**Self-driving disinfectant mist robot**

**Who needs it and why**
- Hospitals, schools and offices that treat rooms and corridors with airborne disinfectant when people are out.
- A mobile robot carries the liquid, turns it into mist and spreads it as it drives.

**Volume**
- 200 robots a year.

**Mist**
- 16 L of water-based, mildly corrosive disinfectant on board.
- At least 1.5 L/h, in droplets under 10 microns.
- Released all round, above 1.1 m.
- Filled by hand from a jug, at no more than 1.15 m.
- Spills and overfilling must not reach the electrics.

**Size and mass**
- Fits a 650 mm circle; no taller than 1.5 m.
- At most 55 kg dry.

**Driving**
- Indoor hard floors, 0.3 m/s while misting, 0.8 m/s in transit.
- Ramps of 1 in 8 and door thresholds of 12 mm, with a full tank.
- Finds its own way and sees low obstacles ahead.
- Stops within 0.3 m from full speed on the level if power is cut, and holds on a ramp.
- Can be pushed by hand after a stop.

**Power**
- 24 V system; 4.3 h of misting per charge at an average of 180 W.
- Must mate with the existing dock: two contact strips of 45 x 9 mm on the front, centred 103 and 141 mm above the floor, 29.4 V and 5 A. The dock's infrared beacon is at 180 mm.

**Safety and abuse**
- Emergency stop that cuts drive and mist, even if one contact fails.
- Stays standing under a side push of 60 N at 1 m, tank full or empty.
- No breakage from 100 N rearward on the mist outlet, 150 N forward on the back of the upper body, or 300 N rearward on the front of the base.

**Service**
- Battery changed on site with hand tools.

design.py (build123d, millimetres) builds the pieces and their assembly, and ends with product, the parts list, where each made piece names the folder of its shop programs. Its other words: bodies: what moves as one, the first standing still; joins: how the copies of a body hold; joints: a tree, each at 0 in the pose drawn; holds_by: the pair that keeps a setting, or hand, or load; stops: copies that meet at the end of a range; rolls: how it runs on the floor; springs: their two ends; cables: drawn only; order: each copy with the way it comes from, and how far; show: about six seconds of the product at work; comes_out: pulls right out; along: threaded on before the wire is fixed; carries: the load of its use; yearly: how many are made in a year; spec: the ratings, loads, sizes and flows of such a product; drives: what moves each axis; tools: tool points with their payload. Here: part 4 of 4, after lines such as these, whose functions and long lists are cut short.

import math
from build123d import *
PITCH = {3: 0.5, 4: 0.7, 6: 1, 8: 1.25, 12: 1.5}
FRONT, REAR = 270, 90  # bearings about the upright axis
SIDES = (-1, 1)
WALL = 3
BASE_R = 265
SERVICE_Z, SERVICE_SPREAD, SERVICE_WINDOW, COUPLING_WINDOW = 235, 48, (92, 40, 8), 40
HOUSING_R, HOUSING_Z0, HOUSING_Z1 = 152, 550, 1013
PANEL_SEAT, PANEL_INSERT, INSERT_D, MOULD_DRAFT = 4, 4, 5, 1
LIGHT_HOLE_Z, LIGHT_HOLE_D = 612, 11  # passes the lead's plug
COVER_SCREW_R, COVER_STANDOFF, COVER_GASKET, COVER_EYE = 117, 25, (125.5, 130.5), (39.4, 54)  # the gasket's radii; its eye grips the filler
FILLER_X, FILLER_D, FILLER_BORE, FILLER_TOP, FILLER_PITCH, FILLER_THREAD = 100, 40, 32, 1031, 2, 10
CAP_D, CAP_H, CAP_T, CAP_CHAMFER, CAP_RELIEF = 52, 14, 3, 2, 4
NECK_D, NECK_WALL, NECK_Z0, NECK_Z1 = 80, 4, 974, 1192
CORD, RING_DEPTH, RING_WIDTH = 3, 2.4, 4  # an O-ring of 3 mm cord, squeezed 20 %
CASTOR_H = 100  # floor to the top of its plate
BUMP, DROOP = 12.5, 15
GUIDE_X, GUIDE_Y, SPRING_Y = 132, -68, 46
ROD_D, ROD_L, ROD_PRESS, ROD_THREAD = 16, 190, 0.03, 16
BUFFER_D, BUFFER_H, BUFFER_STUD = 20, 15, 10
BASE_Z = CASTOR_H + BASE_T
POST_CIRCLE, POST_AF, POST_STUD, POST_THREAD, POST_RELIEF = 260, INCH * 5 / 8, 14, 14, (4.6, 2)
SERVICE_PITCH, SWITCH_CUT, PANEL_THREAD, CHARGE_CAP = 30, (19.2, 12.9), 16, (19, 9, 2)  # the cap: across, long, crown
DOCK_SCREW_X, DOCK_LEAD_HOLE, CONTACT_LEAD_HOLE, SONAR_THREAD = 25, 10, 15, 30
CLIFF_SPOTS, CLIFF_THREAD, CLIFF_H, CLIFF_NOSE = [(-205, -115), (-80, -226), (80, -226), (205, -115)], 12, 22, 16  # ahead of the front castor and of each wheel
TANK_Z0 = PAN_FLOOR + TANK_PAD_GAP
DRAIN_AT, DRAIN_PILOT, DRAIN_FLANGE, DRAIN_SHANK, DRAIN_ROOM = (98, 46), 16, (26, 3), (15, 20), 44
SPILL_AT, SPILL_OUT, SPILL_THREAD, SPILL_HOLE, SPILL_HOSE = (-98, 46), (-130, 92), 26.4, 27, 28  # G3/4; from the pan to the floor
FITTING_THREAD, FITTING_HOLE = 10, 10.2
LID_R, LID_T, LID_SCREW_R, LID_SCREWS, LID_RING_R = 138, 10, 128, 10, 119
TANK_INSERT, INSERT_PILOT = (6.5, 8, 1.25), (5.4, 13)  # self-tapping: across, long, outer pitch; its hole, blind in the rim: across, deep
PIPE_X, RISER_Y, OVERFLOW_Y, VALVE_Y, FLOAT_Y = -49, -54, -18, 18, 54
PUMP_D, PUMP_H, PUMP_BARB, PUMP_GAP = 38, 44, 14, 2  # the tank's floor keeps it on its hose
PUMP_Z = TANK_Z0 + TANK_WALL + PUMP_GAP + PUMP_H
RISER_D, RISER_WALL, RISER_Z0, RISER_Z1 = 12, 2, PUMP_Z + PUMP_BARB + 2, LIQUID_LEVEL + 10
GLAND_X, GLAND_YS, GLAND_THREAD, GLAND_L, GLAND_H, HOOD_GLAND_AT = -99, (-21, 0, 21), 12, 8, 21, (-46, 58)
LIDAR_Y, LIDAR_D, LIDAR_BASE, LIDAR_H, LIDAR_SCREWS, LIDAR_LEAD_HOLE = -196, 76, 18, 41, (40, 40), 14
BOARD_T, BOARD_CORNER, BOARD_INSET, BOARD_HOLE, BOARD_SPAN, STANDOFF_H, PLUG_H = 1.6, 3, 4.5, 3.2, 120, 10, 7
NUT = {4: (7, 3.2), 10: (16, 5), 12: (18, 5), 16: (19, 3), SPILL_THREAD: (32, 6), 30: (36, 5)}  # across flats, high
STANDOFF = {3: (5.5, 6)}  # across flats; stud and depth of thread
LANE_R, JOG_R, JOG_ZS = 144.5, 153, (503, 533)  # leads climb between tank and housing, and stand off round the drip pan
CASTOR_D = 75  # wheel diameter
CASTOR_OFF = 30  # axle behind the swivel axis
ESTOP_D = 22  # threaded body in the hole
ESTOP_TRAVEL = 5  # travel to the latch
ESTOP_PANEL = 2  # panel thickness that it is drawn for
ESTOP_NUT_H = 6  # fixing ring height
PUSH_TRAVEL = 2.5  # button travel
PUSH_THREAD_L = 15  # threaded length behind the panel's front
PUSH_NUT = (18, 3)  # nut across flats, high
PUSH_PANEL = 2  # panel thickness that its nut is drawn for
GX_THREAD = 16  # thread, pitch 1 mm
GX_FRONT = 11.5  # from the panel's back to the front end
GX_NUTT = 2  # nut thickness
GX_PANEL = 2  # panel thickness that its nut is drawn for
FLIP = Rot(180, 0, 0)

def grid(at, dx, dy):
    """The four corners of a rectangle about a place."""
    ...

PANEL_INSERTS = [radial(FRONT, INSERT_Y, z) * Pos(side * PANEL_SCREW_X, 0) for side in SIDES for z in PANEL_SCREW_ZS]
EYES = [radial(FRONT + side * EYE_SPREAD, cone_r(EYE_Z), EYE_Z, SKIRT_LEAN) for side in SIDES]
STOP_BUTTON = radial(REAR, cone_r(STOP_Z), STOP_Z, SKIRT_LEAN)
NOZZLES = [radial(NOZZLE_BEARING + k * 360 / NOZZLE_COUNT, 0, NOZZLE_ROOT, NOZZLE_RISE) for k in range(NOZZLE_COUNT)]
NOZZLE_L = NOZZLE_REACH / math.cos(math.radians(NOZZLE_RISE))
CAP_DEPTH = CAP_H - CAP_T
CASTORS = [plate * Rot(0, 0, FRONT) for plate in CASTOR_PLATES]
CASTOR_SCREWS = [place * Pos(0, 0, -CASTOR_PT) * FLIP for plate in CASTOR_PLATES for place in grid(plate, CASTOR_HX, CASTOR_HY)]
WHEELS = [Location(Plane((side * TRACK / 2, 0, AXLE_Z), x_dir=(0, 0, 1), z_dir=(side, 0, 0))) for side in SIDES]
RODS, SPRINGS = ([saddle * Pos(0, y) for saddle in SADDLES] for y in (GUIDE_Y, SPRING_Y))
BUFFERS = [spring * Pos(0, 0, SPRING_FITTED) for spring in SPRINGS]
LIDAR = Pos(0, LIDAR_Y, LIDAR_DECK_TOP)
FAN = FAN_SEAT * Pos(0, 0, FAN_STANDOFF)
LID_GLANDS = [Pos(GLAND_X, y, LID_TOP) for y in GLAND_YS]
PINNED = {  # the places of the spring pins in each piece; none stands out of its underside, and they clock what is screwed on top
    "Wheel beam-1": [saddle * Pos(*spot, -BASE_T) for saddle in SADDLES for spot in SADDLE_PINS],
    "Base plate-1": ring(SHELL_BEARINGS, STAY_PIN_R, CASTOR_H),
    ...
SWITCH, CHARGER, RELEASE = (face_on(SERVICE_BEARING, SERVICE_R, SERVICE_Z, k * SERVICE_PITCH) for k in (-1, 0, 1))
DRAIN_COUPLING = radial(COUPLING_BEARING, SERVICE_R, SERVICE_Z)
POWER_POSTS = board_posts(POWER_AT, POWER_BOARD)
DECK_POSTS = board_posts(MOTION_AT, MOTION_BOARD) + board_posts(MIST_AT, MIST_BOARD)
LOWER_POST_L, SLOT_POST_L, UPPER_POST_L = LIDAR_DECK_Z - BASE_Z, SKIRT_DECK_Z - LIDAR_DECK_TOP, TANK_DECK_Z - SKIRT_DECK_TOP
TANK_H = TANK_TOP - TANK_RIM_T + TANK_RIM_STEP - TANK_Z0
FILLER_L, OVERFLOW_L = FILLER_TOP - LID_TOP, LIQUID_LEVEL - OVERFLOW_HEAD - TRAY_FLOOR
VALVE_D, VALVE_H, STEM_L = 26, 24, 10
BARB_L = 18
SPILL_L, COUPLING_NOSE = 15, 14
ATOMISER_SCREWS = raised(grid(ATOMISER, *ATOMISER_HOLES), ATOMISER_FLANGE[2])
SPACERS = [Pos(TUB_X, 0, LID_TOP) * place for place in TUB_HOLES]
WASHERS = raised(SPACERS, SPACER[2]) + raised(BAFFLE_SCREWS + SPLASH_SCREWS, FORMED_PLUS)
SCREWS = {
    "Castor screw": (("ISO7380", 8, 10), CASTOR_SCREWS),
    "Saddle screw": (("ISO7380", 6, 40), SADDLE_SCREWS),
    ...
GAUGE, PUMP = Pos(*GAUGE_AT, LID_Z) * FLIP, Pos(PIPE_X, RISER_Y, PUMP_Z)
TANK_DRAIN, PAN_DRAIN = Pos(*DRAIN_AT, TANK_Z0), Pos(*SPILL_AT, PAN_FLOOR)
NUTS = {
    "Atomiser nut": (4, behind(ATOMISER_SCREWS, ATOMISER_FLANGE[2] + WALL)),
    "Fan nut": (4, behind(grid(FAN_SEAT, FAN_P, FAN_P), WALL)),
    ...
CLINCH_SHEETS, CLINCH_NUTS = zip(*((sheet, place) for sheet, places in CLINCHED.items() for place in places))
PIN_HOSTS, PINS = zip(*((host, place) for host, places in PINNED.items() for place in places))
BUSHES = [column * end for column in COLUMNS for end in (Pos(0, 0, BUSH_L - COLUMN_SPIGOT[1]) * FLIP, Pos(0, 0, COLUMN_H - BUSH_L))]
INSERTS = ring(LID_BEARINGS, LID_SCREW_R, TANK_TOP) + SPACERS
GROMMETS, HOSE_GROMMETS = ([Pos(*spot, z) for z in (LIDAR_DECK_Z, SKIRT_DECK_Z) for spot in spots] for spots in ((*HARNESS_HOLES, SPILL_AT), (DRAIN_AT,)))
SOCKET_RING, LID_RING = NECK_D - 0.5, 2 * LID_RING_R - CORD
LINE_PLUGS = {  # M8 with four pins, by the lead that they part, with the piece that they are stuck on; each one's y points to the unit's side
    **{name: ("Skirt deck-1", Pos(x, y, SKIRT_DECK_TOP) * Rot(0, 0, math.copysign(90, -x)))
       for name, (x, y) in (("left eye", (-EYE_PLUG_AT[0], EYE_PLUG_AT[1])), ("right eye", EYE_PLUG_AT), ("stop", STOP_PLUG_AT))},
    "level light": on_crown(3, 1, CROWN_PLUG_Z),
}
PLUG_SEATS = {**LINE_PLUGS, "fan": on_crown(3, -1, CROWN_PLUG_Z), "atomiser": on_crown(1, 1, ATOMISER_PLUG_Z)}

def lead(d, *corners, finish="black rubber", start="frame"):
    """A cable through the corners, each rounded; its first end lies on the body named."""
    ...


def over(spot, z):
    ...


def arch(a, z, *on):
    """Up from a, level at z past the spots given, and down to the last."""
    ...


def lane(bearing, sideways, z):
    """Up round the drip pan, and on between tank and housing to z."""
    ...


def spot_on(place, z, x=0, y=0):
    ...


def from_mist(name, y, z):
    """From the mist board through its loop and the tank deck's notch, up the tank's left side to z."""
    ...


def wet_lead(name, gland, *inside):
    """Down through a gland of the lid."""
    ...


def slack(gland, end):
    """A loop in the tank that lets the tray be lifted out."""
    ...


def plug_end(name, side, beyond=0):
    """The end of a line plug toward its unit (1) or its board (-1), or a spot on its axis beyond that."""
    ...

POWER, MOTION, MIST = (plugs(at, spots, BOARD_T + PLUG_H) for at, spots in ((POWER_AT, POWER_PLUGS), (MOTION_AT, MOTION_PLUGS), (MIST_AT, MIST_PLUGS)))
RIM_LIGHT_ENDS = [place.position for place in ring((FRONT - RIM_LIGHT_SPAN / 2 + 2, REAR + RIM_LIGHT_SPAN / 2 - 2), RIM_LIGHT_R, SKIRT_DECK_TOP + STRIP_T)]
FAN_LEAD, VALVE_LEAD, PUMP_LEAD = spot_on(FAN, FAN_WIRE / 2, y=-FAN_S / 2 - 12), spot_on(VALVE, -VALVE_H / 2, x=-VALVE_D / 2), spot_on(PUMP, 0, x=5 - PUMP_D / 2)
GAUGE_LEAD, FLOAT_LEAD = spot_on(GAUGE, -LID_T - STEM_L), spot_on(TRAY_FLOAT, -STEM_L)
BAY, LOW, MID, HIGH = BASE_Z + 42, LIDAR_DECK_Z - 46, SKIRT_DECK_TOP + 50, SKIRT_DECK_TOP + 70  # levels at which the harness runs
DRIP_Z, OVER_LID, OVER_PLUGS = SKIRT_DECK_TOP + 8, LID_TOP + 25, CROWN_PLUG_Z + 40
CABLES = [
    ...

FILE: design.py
    lead(3, *from_mist("fan", -17, OVER_LID), over(plug_end("fan", -1), OVER_LID), plug_end("fan", -1)),
    lead(3, *arch(plug_end("fan", 1), OVER_PLUGS, FAN_LEAD - (24, 0, 0)), FAN_LEAD),
    wet_lead("pump", LID_GLANDS[0], over(LID_GLANDS[0].position, PUMP_Z + 110), PUMP_LEAD + (0, 0, 30), PUMP_LEAD),
    wet_lead("valve", LID_GLANDS[1], *slack(LID_GLANDS[1], VALVE_LEAD - (14, 0, 0)), VALVE_LEAD),
    wet_lead("float", LID_GLANDS[2], *slack(LID_GLANDS[2], FLOAT_LEAD)),
    lead(3, *arch(MIST["gauge"], HIGH + 22, over((JOG_R - 30, -16), DRIP_Z)), over(lane(0, -16, 0)[0], DRIP_Z), *lane(0, -16, GAUGE_LEAD.Z + 25), GAUGE_LEAD + (0, 0, 25), GAUGE_LEAD),
    lead(3, *from_mist("level light", -26, OVER_LID + 6), over(plug_end("level light", -1), OVER_LID + 6), plug_end("level light", -1)),
    lead(3, *arch(plug_end("level light", 1), OVER_PLUGS - 6, lane(218, 0, LIGHT_HOLE_Z - 30)[-1]), *(lane(bearing, 0, LIGHT_HOLE_Z - 30)[-1] for bearing in (235, 252, FRONT)),
         lane(FRONT, 0, LIGHT_HOLE_Z - 8)[-1], (0, -HOUSING_R, LIGHT_HOLE_Z + 2)),
    *[lead(3, *arch(MIST[name], MID - 12, end)) for name, end in zip(("front light", "rear light"), RIM_LIGHT_ENDS)],
    # hoses from the tank to the coupling, and from the drip pan and standpipe to the floor
    lead(14, spot_on(TANK_DRAIN, -DRAIN_SHANK[1] - BARB_L), over(DRAIN_AT, SERVICE_Z), spot_on(DRAIN_COUPLING, -75), spot_on(DRAIN_COUPLING, -STEM_L - BARB_L), finish="white silicone"),
    lead(SPILL_HOSE, spot_on(PAN_DRAIN, -SPILL_L - BARB_L), over(SPILL_AT, LOW + 10), over(SPILL_OUT, BASE_Z + 28), over(SPILL_OUT, CASTOR_H - 6), finish="white silicone"),
]


# ================================================================ product
def made(name, material, finish, **more):
    return {name: {"folder": name.lower().replace(" ", "_"), "material": material, "finish": finish, **more}}


def bought(name, unit, material, finish, grams, *threads, **more):
    return {name: {"bought": unit, "material": material, "finish": finish, "grams": grams, **({"threads": list(threads)} if threads else {}), **more}}


def thread(male, d, pitch, z0, z1, at=(0, 0)):
    return {"male": male, "d": d, "pitch": pitch, "from": [*at, z0], "to": [*at, z1]}


def standoff(name, d, grams):
    across, stud = STANDOFF[d]
    return bought(name, f"male-female hexagon standoff M{d} x {STANDOFF_H} + {stud}, {across} across flats, brass", "brass", "brass", grams,
                  thread(True, d, PITCH[d], -1.5 * PITCH[d], -stud), thread(False, d, PITCH[d], STANDOFF_H, STANDOFF_H - stud))


def each(piece, *numbers):
    return [f"{piece}-{number}" for number in numbers]


def put(names, way=None, travel=None):
    return {"put": [names] if isinstance(names, str) else list(names), **({"from": list(way), "travel": travel} if way else {})}


def fit(piece, places, travel, numbers=None):
    """Steps that bring copies in along their own axes, one step for each direction."""
    steps = {}
    for number in range(1, len(places) + 1) if numbers is None else numbers:
        way = tuple(round(part, 4) + 0 for part in places[number - 1].z_axis.direction)
        steps.setdefault(way, []).append(f"{piece}-{number}")
    return [put(names, way, travel) for way, names in steps.items()]


def drive(piece, numbers=None):
    return fit(piece, SCREWS[piece][1], SCREWS[piece][0][2] + 20, numbers)


def run_on(piece, numbers=None):
    return fit(piece, NUTS[piece][1], 40, numbers)


def group(name, *steps):
    return {"group": name, "steps": list(steps)}


def pin(host):
    """Steps that drive a piece's spring pins in."""
    return fit("Spring pin", PINS, 15, [n for n, name in enumerate(PIN_HOSTS, 1) if name == host])


def clinch(sheet):
    """Steps that give a sheet its nuts, pins and line plugs."""
    return [put(sheet), *fit("Clinch nut", CLINCH_NUTS, 10, [n for n, name in enumerate(CLINCH_SHEETS, 1) if name == sheet]), *pin(sheet),
            *(put(f"Line plug-{n}", axis_of(place), 20) for n, (host, place) in enumerate(LINE_PLUGS.values(), 1) if host == sheet)]


def brackets(piece, travel, standoff=None):
    """Steps that fit out each of four brackets, and set them down."""
    return [*(group(f"{piece}-{n}".lower(), *clinch(f"{piece}-{n}"), *([put(f"{standoff}-{n}", BELOW, 30)] if standoff else [])) for n in FOUR),
            *(put(f"@{piece}-{n}".lower(), ABOVE, travel) for n in FOUR)]


def axis_of(place):
    return list(place.z_axis.direction)


def hinge(name, on, place, **more):
    return {"name": name, "type": "hinge", "on": on, "moves": name, "at": list(place.position), "axis": axis_of(place), **more}


ABOVE, BELOW, AHEAD, ASTERN = (0, 0, 1), (0, 0, -1), (0, -1, 0), (0, 1, 0)
HANDS = ((1, "left", -1), (2, "right", 1))
CASTOR_NAMES = ((1, "front castor"), (2, "left castor"), (3, "right castor"))
STEEL, WHITE, BLACK = "mild steel S235", "white plastic", "black plastic"
HUB_MOTOR = "brushless hub motor 24 V 200 W, 140 x 48 solid tyre, Hall sensors, 1024-line encoder and spring-applied brake 5 N m (24 V, 12 W to lift, 2 W to hold)"
PUSH = "panel push button 16 mm, momentary, flush, 3 A"
CASTOR = "swivel castor, top plate 77 x 67, 75 x 25 polyurethane, 75 kg"
SCANNER = "360 degree lidar 5 V, 12 m, with its brushless motor"
BLOWER = "brushless motor fan 92 x 92 x 25, closed corners, 24 V 3 W, 87 m3/h, potted"
FILTER = "dust filter for a 92 mm fan: guard, washable pad and snap-on cover"
STOP = "emergency stop button 22 mm, 40 mm head, twist release, 2 NC"
GX16 = "GX aviation connector, 16 mm panel socket, 2 pins, 125 V, 7 A"
NUT_KINDS = {10: ("ISO4035 M10x1", 1), 12: ("nylon locknut M12 x 1.5", 1.5), 16: ("panel nut M16 x 1", 1), SPILL_THREAD: ("PP backnut G3/4", 1.814), 30: ("panel nut M30 x 1.5", 1.5)}
BLACK_SCREWS = ("Liner screw", "Cover screw", "Panel screw")
PAINTED_SCREWS = ("Drum screw", "Skirt screw", "Housing screw")

PIECES = {
    **made("Base plate", STEEL, "black paint"),
    **made("Wheel beam", STEEL, "black paint"),
    **made("Axle saddle", "aluminium 6061-T6", "aluminium"),
    **made("Axle clamp", STEEL, "zinc steel"),
    **made("Guide column", "aluminium 6061-T6", "aluminium"),
    **made("Wheel spring", "spring steel", "blackened steel"),
    **made("Spring guide", "acetal (POM)", WHITE),
    **made("Stop washer", STEEL, "zinc steel"),
    **made("Battery tray", STEEL, "black paint"),
    **made("Battery pad", "foam", "black foam"),
    **made("Battery strap", STEEL, "zinc steel"),
    **made("Drum stay", STEEL, "zinc steel"),
    **made("Sensor bracket", STEEL, "black paint"),
    **made("Contact block", "acetal (POM)", BLACK),
    **made("Contact strip", "copper", "nickel"),
    **made("Service panel", STEEL, "black paint"),
    **made("Lower post", "free-cutting steel 11SMnPb30", "zinc steel", threads=[thread(False, 6, 1, 0, POST_THREAD), thread(False, 6, 1, LOWER_POST_L, LOWER_POST_L - POST_THREAD)]),
    **made("Slot post", "free-cutting steel 11SMnPb30", "zinc steel",
           threads=[thread(True, 6, 1, -POST_RELIEF[1], -POST_STUD), thread(True, 6, 1, SLOT_POST_L + POST_RELIEF[1], SLOT_POST_L + POST_STUD)]),
    **made("Upper post", "free-cutting steel 11SMnPb30", "zinc steel", threads=[thread(False, 6, 1, 0, POST_THREAD), thread(False, 6, 1, UPPER_POST_L, UPPER_POST_L - POST_THREAD)]),
    **made("Lidar deck", "aluminium 5052-H32", "aluminium"),
    **made("Skirt deck", "aluminium 5052-H32", "black anodised aluminium"),
    **made("Tank deck", "aluminium 5052-H32", "aluminium"),
    **made("Skirt lug", STEEL, "zinc steel"),
    **made("Tank strap", STEEL, "zinc steel"),
    **made("Crown bracket", STEEL, "zinc steel"),
    **made("Power board", "FR4", "green"),
    **made("Motion board", "FR4", "green"),
    **made("Mist board", "FR4", "green"),
    **made("Drip pan", "PP", "grey plastic"),
    **made("Reservoir", "HDPE", "#e6e4d8 plastic"),
    **made("Tank lid", "PP", "grey plastic"),
    **made("Filler tube", "PP", "grey plastic", threads=[thread(True, FILLER_D, FILLER_PITCH, FILLER_L - FILLER_THREAD, FILLER_L)]),
    **made("Filler cap", "PP", "#4a4f86 plastic", threads=[thread(False, FILLER_D, FILLER_PITCH, 0, CAP_DEPTH - CAP_RELIEF)]),
    **made("Mist tray", "PP", "#c9ccd0 plastic"),
    **made("Overflow pipe", "PP", "grey plastic"),
    **made("Riser pipe", "PP", "grey plastic"),
    **made("Tray gasket", "foam", "black foam"),  # closed-cell EPDM
    **made("Mist hood", "PP", "#c9ccd0 plastic"),
    **made("Baffle", "stainless steel 316", "stainless steel"),
    **made("Splash plate", "stainless steel 316", "stainless steel"),
    **made("Neck socket", "PP", "grey plastic"),
    **made("Drum front", "ABS", WHITE),
    **made("Drum rear", "ABS", WHITE),
    **made("Slot liner", "ABS", BLACK),
    **made("Light band", "acrylic", "#d9b4b4 plastic"),
    **made("Skirt", "ABS", WHITE),
    **made("Housing front", "ABS", WHITE),
    **made("Housing rear", "ABS", WHITE),
    **made("Raised panel", "ABS", WHITE),
    **made("Level window", "acrylic", "clear"),
    **made("Top cover", "ABS", BLACK),
    **made("Neck", "PP", "#dcdfe0 plastic"),
    **made("Head bottom", "PP", WHITE),
    **made("Head top", "PP", WHITE),
    **made("Coupling bracket", STEEL, "black paint"),
    **made("Tank rim", "HDPE", "#e6e4d8 plastic"),
    **made("Standpipe", "HDPE", "#e6e4d8 plastic"),
    **made("Tank pad", "foam", "black foam"),
    **made("Cover gasket", "foam", "black foam"),
    **bought("Castor plate", CASTOR, "zinc steel", "zinc steel", 153),
    **bought("Castor fork", CASTOR, "zinc steel", "zinc steel", 194),
    **bought("Castor wheel", CASTOR, "rubber", "black rubber", 87),
    **bought("Hub stator", HUB_MOTOR, "steel", "steel", 1150),
    **bought("Hub brake", HUB_MOTOR, "steel", "zinc steel", 700),
    **bought("Hub bearing", HUB_MOTOR, "steel", "steel", 39),
    **bought("Hub rotor", HUB_MOTOR, "aluminium", "black paint", 900),
    **bought("Tyre", HUB_MOTOR, "rubber", "black rubber", 270),
    **bought("Buffer", "rubber stop 20 x 15, one stud M6 x 10", "rubber", "black rubber", 12, thread(True, 6, 1, 0, BUFFER_STUD)),
    **bought("Ball bush", "linear ball bush 16 x 28 x 37, standard, 774 N", "bearing steel", "ground steel", 69),
    **bought("Guide rod", "hardened and ground linear shaft 16 h6 x 190, both ends tapped M8", "bearing steel", "ground steel", 284,
             thread(False, 8, PITCH[8], 0, ROD_THREAD), thread(False, 8, PITCH[8], ROD_L, ROD_L - ROD_THREAD)),
    **bought("Spring pin", "slotted spring pin ISO 8752 2.5 x 12, heavy duty, 4.38 kN", "spring steel", "oiled spring steel", 0.27, flexible=True),
    **bought("Battery", "lithium battery pack 24 V 40 Ah, 56 cells 21700 of 5 Ah, with protection board, thermistor and handle", "ABS", "#2456a8 plastic", 6000),
    **bought("Dock receiver", "infrared docking receiver module 5 V", "PC", BLACK, 25, *(thread(False, 3, 0.5, 0, 8, (side * DOCK_SCREW_X, 0)) for side in SIDES)),
    **bought("Front sonar", "ultrasonic range sensor M30, 5 V", "PBT", BLACK, 35, thread(True, SONAR_THREAD, 1.5, 0, -14)),
    **bought("Skirt sonar", "flush ultrasonic range sensor 16 mm, 5 V", "PBT", "#b9bec4 plastic", 8),
    **bought("Cliff sensor", "infrared floor sensor M12, 12 V, background suppression, NPN", "PBT", BLACK, 12, thread(True, CLIFF_THREAD, PITCH[CLIFF_THREAD], 0, -CLIFF_NOSE)),
    **bought("Main switch", "snap-in rocker switch 21 x 15, 6 A", "PA6", BLACK, 5),
    **bought("Release body", PUSH, "stainless steel 304", "stainless steel", 13.7, thread(True, PANEL_THREAD, 1, 0, -PUSH_THREAD_L)),
    **bought("Release button", PUSH, "stainless steel 304", "stainless steel", 2.3),
    **bought("Release nut", PUSH, "nickel brass", "nickel", 2.4, thread(False, PANEL_THREAD, 1, -PUSH_PANEL, -PUSH_PANEL - PUSH_NUT[1])),
    **bought("Line plug", "keyed in-line connector pair M8, 4 pins, 30 V, 3 A, IP67, in an adhesive clip", "PA6", BLACK, 9),
    **bought("Fan plug", "keyed in-line connector pair M8, 3 pins, 60 V, 3 A, IP67, in an adhesive clip", "PA6", BLACK, 9),
    **bought("Atomiser plug", "keyed in-line connector pair M12, 4 pins, 250 V, 4 A, IP67, in an adhesive clip", "PA6", BLACK, 48),
    **bought("Charge cap", "rubber dust cap for a GX16 socket", "rubber", "black rubber", 1.5),
    **bought("Charge socket", GX16, "zinc alloy, nickel plated", "nickel", 9.6, thread(True, GX_THREAD, 1, 0, GX_FRONT)),
    **bought("Charge insert", GX16, "phenolic", BLACK, 1.2),
    **bought("Charge pins", GX16, "brass, silver plated", "brass", 0.91),
    **bought("Charge nut", GX16, "brass, nickel plated", "nickel", 1.4, thread(False, GX_THREAD, 1, GX_PANEL, GX_PANEL + GX_NUTT)),
    **bought("Drain coupling", "valved panel quick coupling, hose 10 mm, PP", "PP", WHITE, 9, thread(True, PANEL_THREAD, 1, 0, -STEM_L)),
    **standoff("Board standoff", 3, 2.23),
    **bought("Motor driver", "dual hub servo driver 24 V, 2 x 15 A, CAN", "aluminium", "dark grey paint", 450),
    **bought("Computer", "fanless navigation computer 12 V 15 W with Wi-Fi", "aluminium", "aluminium", 650),
    **bought("Converter", "potted boost converter 24 V to 36 V, 150 W", "aluminium", "aluminium", 320),
    **bought("Grommet", "rubber grommet for a 40 mm hole, 40 x 32, 3 mm panel", "rubber", "black rubber", 5),
    **bought("Hose grommet", "rubber grommet for a 24 mm hole, 24 x 15, 3 mm panel", "rubber", "black rubber", 3.5),
    **bought("Lead grommet", "push-in rubber cable sleeve for a 20 mm hole, bore 12", "rubber", "black rubber", 3),
    **bought("Pan grommet", "EPDM sealing grommet for a 22 mm hole and a 15 mm pipe, 2 mm panel", "rubber EPDM", "black rubber", 2.5),
    **bought("Foot seal", "self-adhesive closed-cell EPDM foam tape 3 x 3", "foam", "black foam", 1.5),
    **bought("Lidar base", SCANNER, "ABS", BLACK, 120, *(thread(False, 3, 0.5, 0, 7, (place.position.X, place.position.Y)) for place in grid(Pos(), *LIDAR_SCREWS))),
    **bought("Lidar rotor", SCANNER, "ABS", BLACK, 70),
    **bought("Rim light", "side-bending red LED strip 24 V 4 W, adhesive", "silicone", "red plastic", 14),
    **bought("Level light", "red LED bar graph, ten segments with a shift register, 3.3 V 0.3 W, adhesive", "FR4", "#e0505a plastic", 7),
    **bought("Grille mesh", "black nylon insect mesh", "PA6", BLACK, 1),
    **bought("Filter guard", FILTER, "ABS", BLACK, 9),
    **bought("Filter pad", FILTER, "foam", "black foam", 1),
    **bought("Filter cover", FILTER, "ABS", BLACK, 7),
    **bought("Pump hose", "silicone hose 11.4 x 16, 30 long", "silicone", "white silicone", 3.5),
    **bought("Tank drain", "HDPE spin-weld tank outlet, hose 10 mm", "HDPE", "#e6e4d8 plastic", 6),
    **bought("Pan drain", "PP tank connector G3/4 with seal, hose 22 mm", "PP", "grey plastic", 8, thread(True, SPILL_THREAD, 1.814, 0, -SPILL_L)),
    **bought("Tank gauge", "reed-chain float level sensor 360 mm, PP", "PP", WHITE, 35, thread(True, FITTING_THREAD, 1, 0, -LID_T - STEM_L)),
    **bought("Tray float", "miniature float switch, PP", "PP", WHITE, 10, thread(True, FITTING_THREAD, 1, 0, -STEM_L)),
    **bought("Tray valve", "submersible solenoid drain valve 24 V 3 W, open at rest", "PP", BLACK, 45, thread(True, FITTING_THREAD, 1, 0, WALL + NUT[10][1])),
    **bought("Pump", "submersible brushless pump 24 V 5 W, 1 L/min at 0.4 m", "PPS", BLACK, 85),
    **bought("Atomiser", "four-disc ultrasonic atomiser 1.7 MHz, 36 V 115 W, 2 to 3 L/h, with level probe and thermal cut-out", "stainless steel 304", "stainless steel", 650),
    **bought("Gland", "cable gland M12 x 1.5, cable 3 to 6.5 mm, nylon, IP68", "PA6", "light grey plastic", 4, thread(True, GLAND_THREAD, 1.5, 0, -GLAND_L)),
    **bought("Fan gasket", "silicone gasket for a 92 mm fan, 1.5 mm", "silicone", "white silicone", 4),
    **bought("Fan frame", BLOWER, "pbt, glass-filled", BLACK, 49.9),
    **bought("Fan rotor", BLOWER, "pbt, glass-filled, on a steel ring magnet", "dark grey plastic", 34.4),
    **bought("Fan leads", BLOWER, "copper wire in pvc", "red plastic", 0.18),
    **bought("Stop body", STOP, "pa6", "yellow plastic", 14, thread(True, ESTOP_D, 1.5, -13, -0.5)),
    **bought("Stop head", STOP, "pa6", "red plastic", 14),
    **bought("Stop nut", STOP, "pa6", "grey plastic", 4, thread(False, ESTOP_D, 1.5, -ESTOP_PANEL - ESTOP_NUT_H, -ESTOP_PANEL)),
    **bought("Stop contacts", STOP, "pa6", "grey plastic", 28),
    **bought("Insert", "self-tapping threaded insert for plastics M4, 6.5 x 8", "stainless steel 316", "stainless steel", 1.1,
             thread(False, 4, PITCH[4], 0, -TANK_INSERT[1]), thread(True, TANK_INSERT[0], -TANK_INSERT[2], 0, -TANK_INSERT[1])),
    **bought("Spacer", "round spacer 6 x 4.3 x 12, stainless", "stainless steel 316", "stainless steel", 1.3),
    "Sealing washer": {"bought": "NYLON M4"},
    "Clinch nut": {"bought": "CLINCH M4"},
    "Driver standoff": {"bought": f"STANDOFF M4x{STANDOFF_H}"},
    "Cover standoff": {"bought": f"STANDOFF M4x{COVER_STANDOFF}"},
    "Lid ring": {"bought": f"ORING {LID_RING}x{CORD}", "material": "rubber FKM"},
    "Panel insert": {"bought": f"INSERT M4x{PANEL_INSERT}"},
    "Socket ring": {"bought": f"ORING {SOCKET_RING}x{CORD}", "material": "rubber FKM"},
    **{name: {"bought": f"{standard} M{d}x{length}", "material": "stainless steel 316", "finish": "blackened steel" if name in BLACK_SCREWS else "white paint" if name in PAINTED_SCREWS else "stainless steel"}
       for name, ((standard, d, length), _) in SCREWS.items()},
    **{name: {"bought": "ISO10511 M4" if d == 4 else NUT_KINDS[d][0], "material": "stainless steel 316", "finish": "stainless steel"} for name, (d, _) in NUTS.items() if d <= 10},
    **{name: bought(name, NUT_KINDS[d][0], "PA6", "grey plastic", round(d / 8), thread(False, d, NUT_KINDS[d][1], 0, NUT[d][1]))[name] for name, (d, _) in NUTS.items() if d > 10},
}


def guide_steps(n, name, _):
    """A column with its bushes, set on the base plate."""
    return [group(name + " column", put(f"Guide column-{n}"), *fit("Ball bush", BUSHES, 45, (2 * n - 1, 2 * n))), put(f"@{name} column", ABOVE, 20)]


def wheel_steps(n, name, _):
    """A saddle with its rod, and a motor in it, set on the beam."""
    pair = (2 * n - 1, 2 * n)
    return [group(name + " saddle", put(f"Axle saddle-{n}"), put(f"Guide rod-{n}", ABOVE, 40)), put(f"@{name} saddle", ABOVE, 20), *drive("Saddle screw", [n]),
            put([f"Hub stator-{n}", f"Hub brake-{n}", f"Hub rotor-{n}", f"Tyre-{n}", *each("Hub bearing", *pair)], ABOVE, 90), put(f"Axle clamp-{n}", ABOVE, 30), *drive("Clamp screw", pair)]


FOUR = range(1, 5)
LOWER_POSTS = range(1, len(POWER_POSTS) + 1)
UPPER_POSTS = range(LOWER_POSTS.stop, LOWER_POSTS.stop + len(DECK_POSTS))
ORDER = [
    put("Base plate-1"), *pin("Base plate-1"), put(each("Lead grommet", 1, 2), ABOVE, 20),
    *[put([f"Castor plate-{n}", f"Castor fork-{n}", f"Castor wheel-{n}"], BELOW, 40) for n, _ in CASTOR_NAMES], *fit("Castor screw", CASTOR_SCREWS, 45),
    put(each("Cliff sensor", *FOUR), ABOVE, 30), *run_on("Cliff nut"), put(each("Buffer", 1, 2), BELOW, 110),
    put(each("Lower post", *FOUR), ABOVE, 30), *drive("Post screw"),
    *[step for hand in HANDS for step in guide_steps(*hand)], *drive("Column screw"),

    group("wheel beam", put("Wheel beam-1"), *pin("Wheel beam-1"), *[step for hand in HANDS for step in wheel_steps(*hand)],
          put(each("Spring guide", 1, 2), ABOVE, 50), *drive("Guide screw"), *drive("Beam screw"), put(each("Wheel spring", 1, 2), ABOVE, 70)),
    put("@wheel beam", BELOW, 240), put(each("Stop washer", 1, 2), ABOVE, 20), *drive("Rod screw"),
    put("Battery tray-1", ABOVE, 110), put("Battery pad-1", ABOVE, 110), *brackets("Drum stay", 60),
    group("contacts", put("Contact block-1"), put(each("Contact strip", 1, 2), AHEAD, 20), *drive("Contact screw")),
    group("sensors", put("Sensor bracket-1"), put("@contacts", AHEAD, 30), *drive("Block screw"), put("Dock receiver-1", AHEAD, 30), *drive("Receiver screw"), put("Front sonar-1", AHEAD, 40), *run_on("Sonar nut")),
    put("@sensors", ABOVE, 180),
    group("service", put("Service panel-1"), put(["Main switch-1", "Release body-1", "Release button-1"], axis_of(CHARGER), 50), *fit("Release nut", [RELEASE * FLIP], 40),
          put(["Charge socket-1", "Charge insert-1", "Charge pins-1"], axis_of(CHARGER * FLIP), 30), put("Charge nut-1", axis_of(CHARGER), 20), put("Charge cap-1", axis_of(CHARGER), 20)),
    group("coupling", put("Coupling bracket-1"), *fit("Drain coupling", [DRAIN_COUPLING], 40), *run_on("Coupling nut")),
    put("@service", ABOVE, 180), put("@coupling", ABOVE, 180),
    *fit("Frame screw", SCREWS["Frame screw"][1], 200),
    put(each("Board standoff", *LOWER_POSTS), ABOVE, 200), put("Power board-1", ABOVE, 200), *drive("Board screw", LOWER_POSTS),
    put("Battery-1", ABOVE, 240), put("Battery strap-1", ABOVE, 200), *drive("Battery screw"),
    group("lidar deck", *clinch("Lidar deck-1"), put(each("Driver standoff", *FOUR), ABOVE, 20), put("Motor driver-1", BELOW, 20), *drive("Driver screw"),
          put(each("Grommet", 1, 2, 3) + ["Hose grommet-1"], ABOVE, 20), put(["Lidar base-1", "Lidar rotor-1"], ABOVE, 20), *drive("Lidar screw"), put("Slot liner-1", ABOVE, 60), *drive("Liner screw")),
    put("@lidar deck", ABOVE, 60), put(each("Slot post", *FOUR), ABOVE, 70),
    group("skirt deck", *clinch("Skirt deck-1"), put(each("Grommet", 4, 5, 6) + ["Hose grommet-2"], ABOVE, 20),
          *brackets("Skirt lug", 20), put(each("Rim light", 1, 2) + ["Computer-1", "Converter-1"], ABOVE, 20), *drive("Unit screw"),
          put(each("Board standoff", *UPPER_POSTS), ABOVE, 60), put(["Motion board-1", "Mist board-1"], ABOVE, 50), *drive("Board screw", UPPER_POSTS)),
    put("@skirt deck", ABOVE, 40), put(each("Upper post", *FOUR), ABOVE, 60), group("tank deck", *clinch("Tank deck-1")), put("@tank deck", ABOVE, 30), *drive("Deck screw"),
    group("pan", put("Drip pan-1"), put("Pan drain-1", ABOVE, 80), *run_on("Drain nut"), put("Pan grommet-1", ABOVE, 50), put("Tank pad-1", ABOVE, 50)),
    group("tank", put("Reservoir-1"), put("Standpipe-1", ABOVE, 360), put("Tank drain-1", BELOW, 20), put("Tank rim-1", ABOVE, 20), *fit("Insert", INSERTS, 20, range(1, LID_SCREWS + 1)), put("@pan", BELOW, 90)),
    put("@tank", ABOVE, 50), put("Lid ring-1", ABOVE, 20),
    group("tray", put("Mist tray-1"), put("Overflow pipe-1", ABOVE, 100), put("Riser pipe-1", BELOW, 90), put("Tray valve-1", BELOW, 30), *fit("Stem nut", NUTS["Stem nut"][1], 80, [1]),
          put("Tray float-1", ABOVE, 100), *run_on("Stem nut", [2]), put("Atomiser-1", ABOVE, 90), *fit("Atomiser screw", ATOMISER_SCREWS, 90), *run_on("Atomiser nut")),
    group("hood", put("Mist hood-1"), put("Neck socket-1", ABOVE, 20), put("Socket ring-1", ABOVE, 20), put("Fan gasket-1", axis_of(FAN), 20), put(["Fan frame-1", "Fan rotor-1", "Fan leads-1"], axis_of(FAN), 30),
          put(["Filter guard-1", "Filter pad-1", "Filter cover-1"], axis_of(FAN), 20), *drive("Fan screw"), *run_on("Fan nut"),
          put("Gland-4", ABOVE, 60), *fit("Gland nut", NUTS["Gland nut"][1], 130), put(["Baffle-1", "Splash plate-1"], BELOW, 130),
          *fit("Sealing washer", WASHERS, 10, range(len(SPACERS) + 1, len(WASHERS) + 1)), *drive("Baffle screw"), *fit("Baffle nut", NUTS["Baffle nut"][1], 130)),
    group("lid", put("Tank lid-1"), *fit("Insert", INSERTS, 20, range(LID_SCREWS + 1, len(INSERTS) + 1)), put("Filler tube-1", ABOVE, 20), put(each("Gland", 1, 2, 3), ABOVE, 20), put("Tank gauge-1", BELOW, 30), *run_on("Stem nut", [3]),
          put("Tray gasket-1", ABOVE, 200), put("@tray", ABOVE, 360), put("Pump hose-1", BELOW, 40), put("Pump-1", BELOW, 40), put("Tray gasket-2", ABOVE, 200), put("@hood", ABOVE, 200),
          *fit("Spacer", SPACERS, 30), *fit("Sealing washer", WASHERS, 10, range(1, len(SPACERS) + 1)), *drive("Hood screw")),
    put("@lid", ABOVE, 400), *drive("Lid screw"),
    *brackets("Tank strap", 600), *drive("Strap screw"), *brackets("Crown bracket", 200, "Cover standoff"), *drive("Crown screw"),
    *fit("Fan plug", [PLUG_SEATS["fan"][1]], 20), *fit("Atomiser plug", [PLUG_SEATS["atomiser"][1]], 20),
    put("Drum front-1", AHEAD, 280), put("Drum rear-1", ASTERN, 280), *drive("Drum screw"),
    group("skirt", put("Skirt-1"), put("Foot seal-1", ABOVE, 20), put(each("Light band", 1, 2), BELOW, 30), *fit("Skirt sonar", EYES, 40), put(["Stop body-1", "Stop head-1"], axis_of(STOP_BUTTON), 40),
          *fit("Stop nut", [STOP_BUTTON * FLIP], 40), *fit("Stop contacts", [STOP_BUTTON * FLIP], 40)),
    put("@skirt", ABOVE, 720), *drive("Skirt screw"),
    group("panel", put("Raised panel-1"), put("Level window-1", ASTERN, 50)),
    group("housing front", put("Housing front-1"), *fit("Panel insert", PANEL_INSERTS, 10), put("Grille mesh-1", ASTERN, 160), put("Level light-1", AHEAD, 20), put("@panel", AHEAD, 40), *drive("Panel screw")),
    put("@housing front", AHEAD, 280), put("Housing rear-1", ASTERN, 280), *drive("Housing screw"),
    group("cover", put("Top cover-1"), put("Cover gasket-1", BELOW, 20)), put("@cover", ABOVE, 50), *drive("Cover screw"),
    group("mast", put("Neck-1"), put("Head bottom-1", ABOVE, 30), put("Head top-1", ABOVE, 70)), put("@mast", ABOVE, 70), put("Filler cap-1", ABOVE, 20),
]

product = {
    "name": "Mist disinfection robot",
    "yearly": 200,
    "pieces": PIECES,
    "bodies": {
        "frame": ["Base plate-1"],
        "wheel beam": ["Wheel beam-1", *each("Spring pin", *range(1, len(PINNED["Wheel beam-1"]) + 1)), *each("Clamp screw", *FOUR),
                       *(f"{piece}-{n}" for piece in ("Axle saddle", "Saddle screw", "Axle clamp", "Hub stator", "Hub brake", "Guide rod", "Stop washer", "Rod screw", "Beam screw", "Spring guide", "Guide screw") for n, _, _ in HANDS)],
        **{name + " wheel": [f"Hub rotor-{n}", f"Tyre-{n}", *each("Hub bearing", 2 * n - 1, 2 * n)] for n, name, _ in HANDS},
        **{name: [f"Castor fork-{n}"] for n, name in CASTOR_NAMES},
        **{name + " wheel": [f"Castor wheel-{n}"] for n, name in CASTOR_NAMES},
        "lidar": ["Lidar rotor-1"], "fan": ["Fan rotor-1"], "stop button": ["Stop head-1"], "release button": ["Release button-1"], "filler cap": ["Filler cap-1"],
    },
    "joins": [
        *[[f"Ball bush-{n}", f"Guide column-{(n + 1) // 2}", "glue"] for n in FOUR],  # retaining compound
        *[[f"Guide rod-{n}", f"Axle saddle-{n}", "press"] for n, _, _ in HANDS],
        *[[f"Spring pin-{n}", host, "press"] for n, host in enumerate(PIN_HOSTS, 1)],
        *[[f"Grommet-{n}", "Lidar deck-1" if n <= len(GROMMETS) // 2 else "Skirt deck-1", "snap"] for n in range(1, len(GROMMETS) + 1)],
        ["Hose grommet-1", "Lidar deck-1", "snap"], ["Hose grommet-2", "Skirt deck-1", "snap"], ["Pan grommet-1", "Drip pan-1", "snap"], ["Charge cap-1", "Charge socket-1", "press"],
        *[[name, "Base plate-1", "press"] for name in each("Lead grommet", 1, 2)],
        *[[f"Clinch nut-{n}", sheet, "press"] for n, sheet in enumerate(CLINCH_SHEETS, 1)],
        *[[f"Driver standoff-{n}", "Lidar deck-1", "press"] for n in FOUR],
        *[[f"Cover standoff-{n}", f"Crown bracket-{n}", "press"] for n in FOUR],
        *[[f"Line plug-{n}", host, "glue"] for n, (host, _) in enumerate(LINE_PLUGS.values(), 1)],
        ["Fan plug-1", PLUG_SEATS["fan"][0], "glue"], ["Atomiser plug-1", PLUG_SEATS["atomiser"][0], "glue"],
        # The panel's inserts are melted in, and hold by their knurls
        *[[f"Panel insert-{n}", "Housing front-1", "press"] for n in FOUR],
        *[[name, "Skirt deck-1", "glue"] for name in each("Rim light", 1, 2)],
        *[[name, "Skirt-1", "glue"] for name in each("Light band", 1, 2) + each("Skirt sonar", 1, 2) + ["Foot seal-1"]],
        ["Battery pad-1", "Battery tray-1", "glue"], ["Main switch-1", "Service panel-1", "snap"], ["Charge insert-1", "Charge socket-1", "crimp"],
        ["Grille mesh-1", "Housing front-1", "glue"], ["Level light-1", "Housing front-1", "glue"], ["Level window-1", "Raised panel-1", "glue"], ["Cover gasket-1", "Top cover-1", "glue"],
        # hot-plate, spin and hot-air welds in HDPE
        *[[name, "Reservoir-1", "weld"] for name in ("Tank rim-1", "Tank drain-1", "Standpipe-1")],
        # hot-air welds in PP
        ["Overflow pipe-1", "Mist tray-1", "weld"], ["Riser pipe-1", "Mist tray-1", "weld"], ["Neck socket-1", "Mist hood-1", "weld"], ["Filler tube-1", "Tank lid-1", "weld"],
        # The hose is stretched over barb and pipe; the neck is held by the squeeze of the O-ring, which lies in its groove
        ["Pump-1", "Pump hose-1", "press"], ["Pump hose-1", "Riser pipe-1", "press"], ["Neck-1", "Socket ring-1", "press"], ["Socket ring-1", "Neck socket-1", "snap"],
        # hot-plate and socket welds in PP
        ["Head top-1", "Head bottom-1", "weld"], ["Head bottom-1", "Neck-1", "weld"],
    ],
    "joints": [
        # The beam drops below 0 only where the floor falls away under the wheels.
        {"name": "suspension", "type": "slide", "on": "frame", "moves": "wheel beam", "at": [0, GUIDE_Y, BASE_Z], "axis": list(ABOVE), "range": [-DROOP, BUMP]},
        *[hinge(name + " wheel", "wheel beam", Pos(WHEELS[n - 1].position) * Rot(0, 90, 0)) for n, name, _ in HANDS],
        *[hinge(name, "frame", CASTORS[n - 1]) for n, name in CASTOR_NAMES],
        *[hinge(name + " wheel", name, CASTORS[n - 1] * Pos(-CASTOR_OFF, 0, CASTOR_D / 2 - CASTOR_H) * Rot(-90, 0, 0)) for n, name in CASTOR_NAMES],
        hinge("lidar", "frame", LIDAR),
        hinge("fan", "frame", FAN),
        {"name": "stop button", "type": "slide", "on": "frame", "moves": "stop button", "at": list(STOP_BUTTON.position), "axis": axis_of(STOP_BUTTON * FLIP), "range": [0, ESTOP_TRAVEL],
         "holds_by": ["Stop head-1", "Stop body-1"]},
        {"name": "release button", "type": "slide", "on": "frame", "moves": "release button", "at": list(RELEASE.position), "axis": axis_of(RELEASE * FLIP), "range": [0, PUSH_TRAVEL],
         "holds_by": ["Release button-1", "Release body-1"]},
        {"name": "filler cap", "type": "screw", "on": "frame", "moves": "filler cap", "at": [FILLER_X, 0, FILLER_TOP], "axis": list(ABOVE), "pitch": FILLER_PITCH,
         "range": [0, 360 * (CAP_DEPTH + 1) / FILLER_PITCH], "comes_out": True},
    ],
    "stops": [{"joint": "suspension", "at": at, "between": each(moving, n) + each(fixed, n)} for n, _, _ in HANDS for at, moving, fixed in ((BUMP, "Spring guide", "Buffer"), (-DROOP, "Stop washer", "Guide column"))],
    "springs": [{"copy": f"Wheel spring-{n}", "from": ["wheel beam", list(SPRINGS[n - 1].position)], "to": ["frame", list(BUFFERS[n - 1].position)]} for n, _, _ in HANDS],
    "drives": [
        *[{"joint": name + " wheel", "by": [f"Hub stator-{n}", f"Hub rotor-{n}"], "rated": 4, "peak": 10, "speed": 655, "brake": True} for n, name, _ in HANDS],
        {"joint": "lidar", "by": ["Lidar base-1", "Lidar rotor-1"], "rated": 0.01, "peak": 0.02, "speed": 3600},
        {"joint": "fan", "by": ["Fan frame-1", "Fan rotor-1"], "rated": 0.005, "peak": 0.01, "speed": 16800},
    ],
    "tools": [{"on": "Reservoir-1", "at": [0, 0, TANK_Z0 + TANK_H * 0.4], "payload_kg": 16}],
    "carries": [{"on": ["Reservoir-1"], "newtons": 160}],
    "rolls": {"along": list(AHEAD), "wheels": [*[[name + " wheel", f"Tyre-{n}"] for n, name, _ in HANDS], *[[name + " wheel", f"Castor wheel-{n}"] for n, name in CASTOR_NAMES]]},
    "cables": CABLES,
    "order": ORDER,
    "show": [
        {"light": True, "move": {"lidar": 360, "fan": 720}, "seconds": 1, "steady": True},
        {"move": {"roll": 600, "lidar": 1080, "fan": 2160}, "seconds": 2, "steady": True},
        {"move": {"roll": 700, "suspension": 8, "lidar": 1260, "fan": 2520}, "seconds": 0.5, "steady": True},
        {"move": {"roll": 800, "suspension": 0, "lidar": 1440, "fan": 2880}, "seconds": 0.5, "steady": True},
        {"move": {"left wheel": 900, "right wheel": 400, "front castor": 90, "left castor": 130, "right castor": 50, "lidar": 2160, "fan": 4320}, "seconds": 2, "steady": True},
    ],
    "spec": {"size": [2 * BASE_R, 2 * BASE_R, None], "grams": 48000, "volts": 24, "watts": 180, "run_hours": 4.3,
             "loads": [{"on": "Head top-1", "newtons": 100, "way": list(ASTERN)}, {"on": "Housing rear-1", "newtons": 150, "way": list(AHEAD)}, {"on": "Drum front-1", "newtons": 300, "way": list(ASTERN)}],
             "flows": [{"of": "air", "bar": 0.001, "in": list(spot_on(FAN, -WALL - 4)), "out": list(spot_on(Pos(0, 0, NECK_Z1) * NOZZLES[0], NOZZLE_L - 5)), "bore": 15},
                       {"of": "water", "bar": 0.04, "in": list(spot_on(PUMP, -PUMP_H / 2)), "out": [PIPE_X, RISER_Y, RISER_Z1 - 5], "bore": 6}]},
}
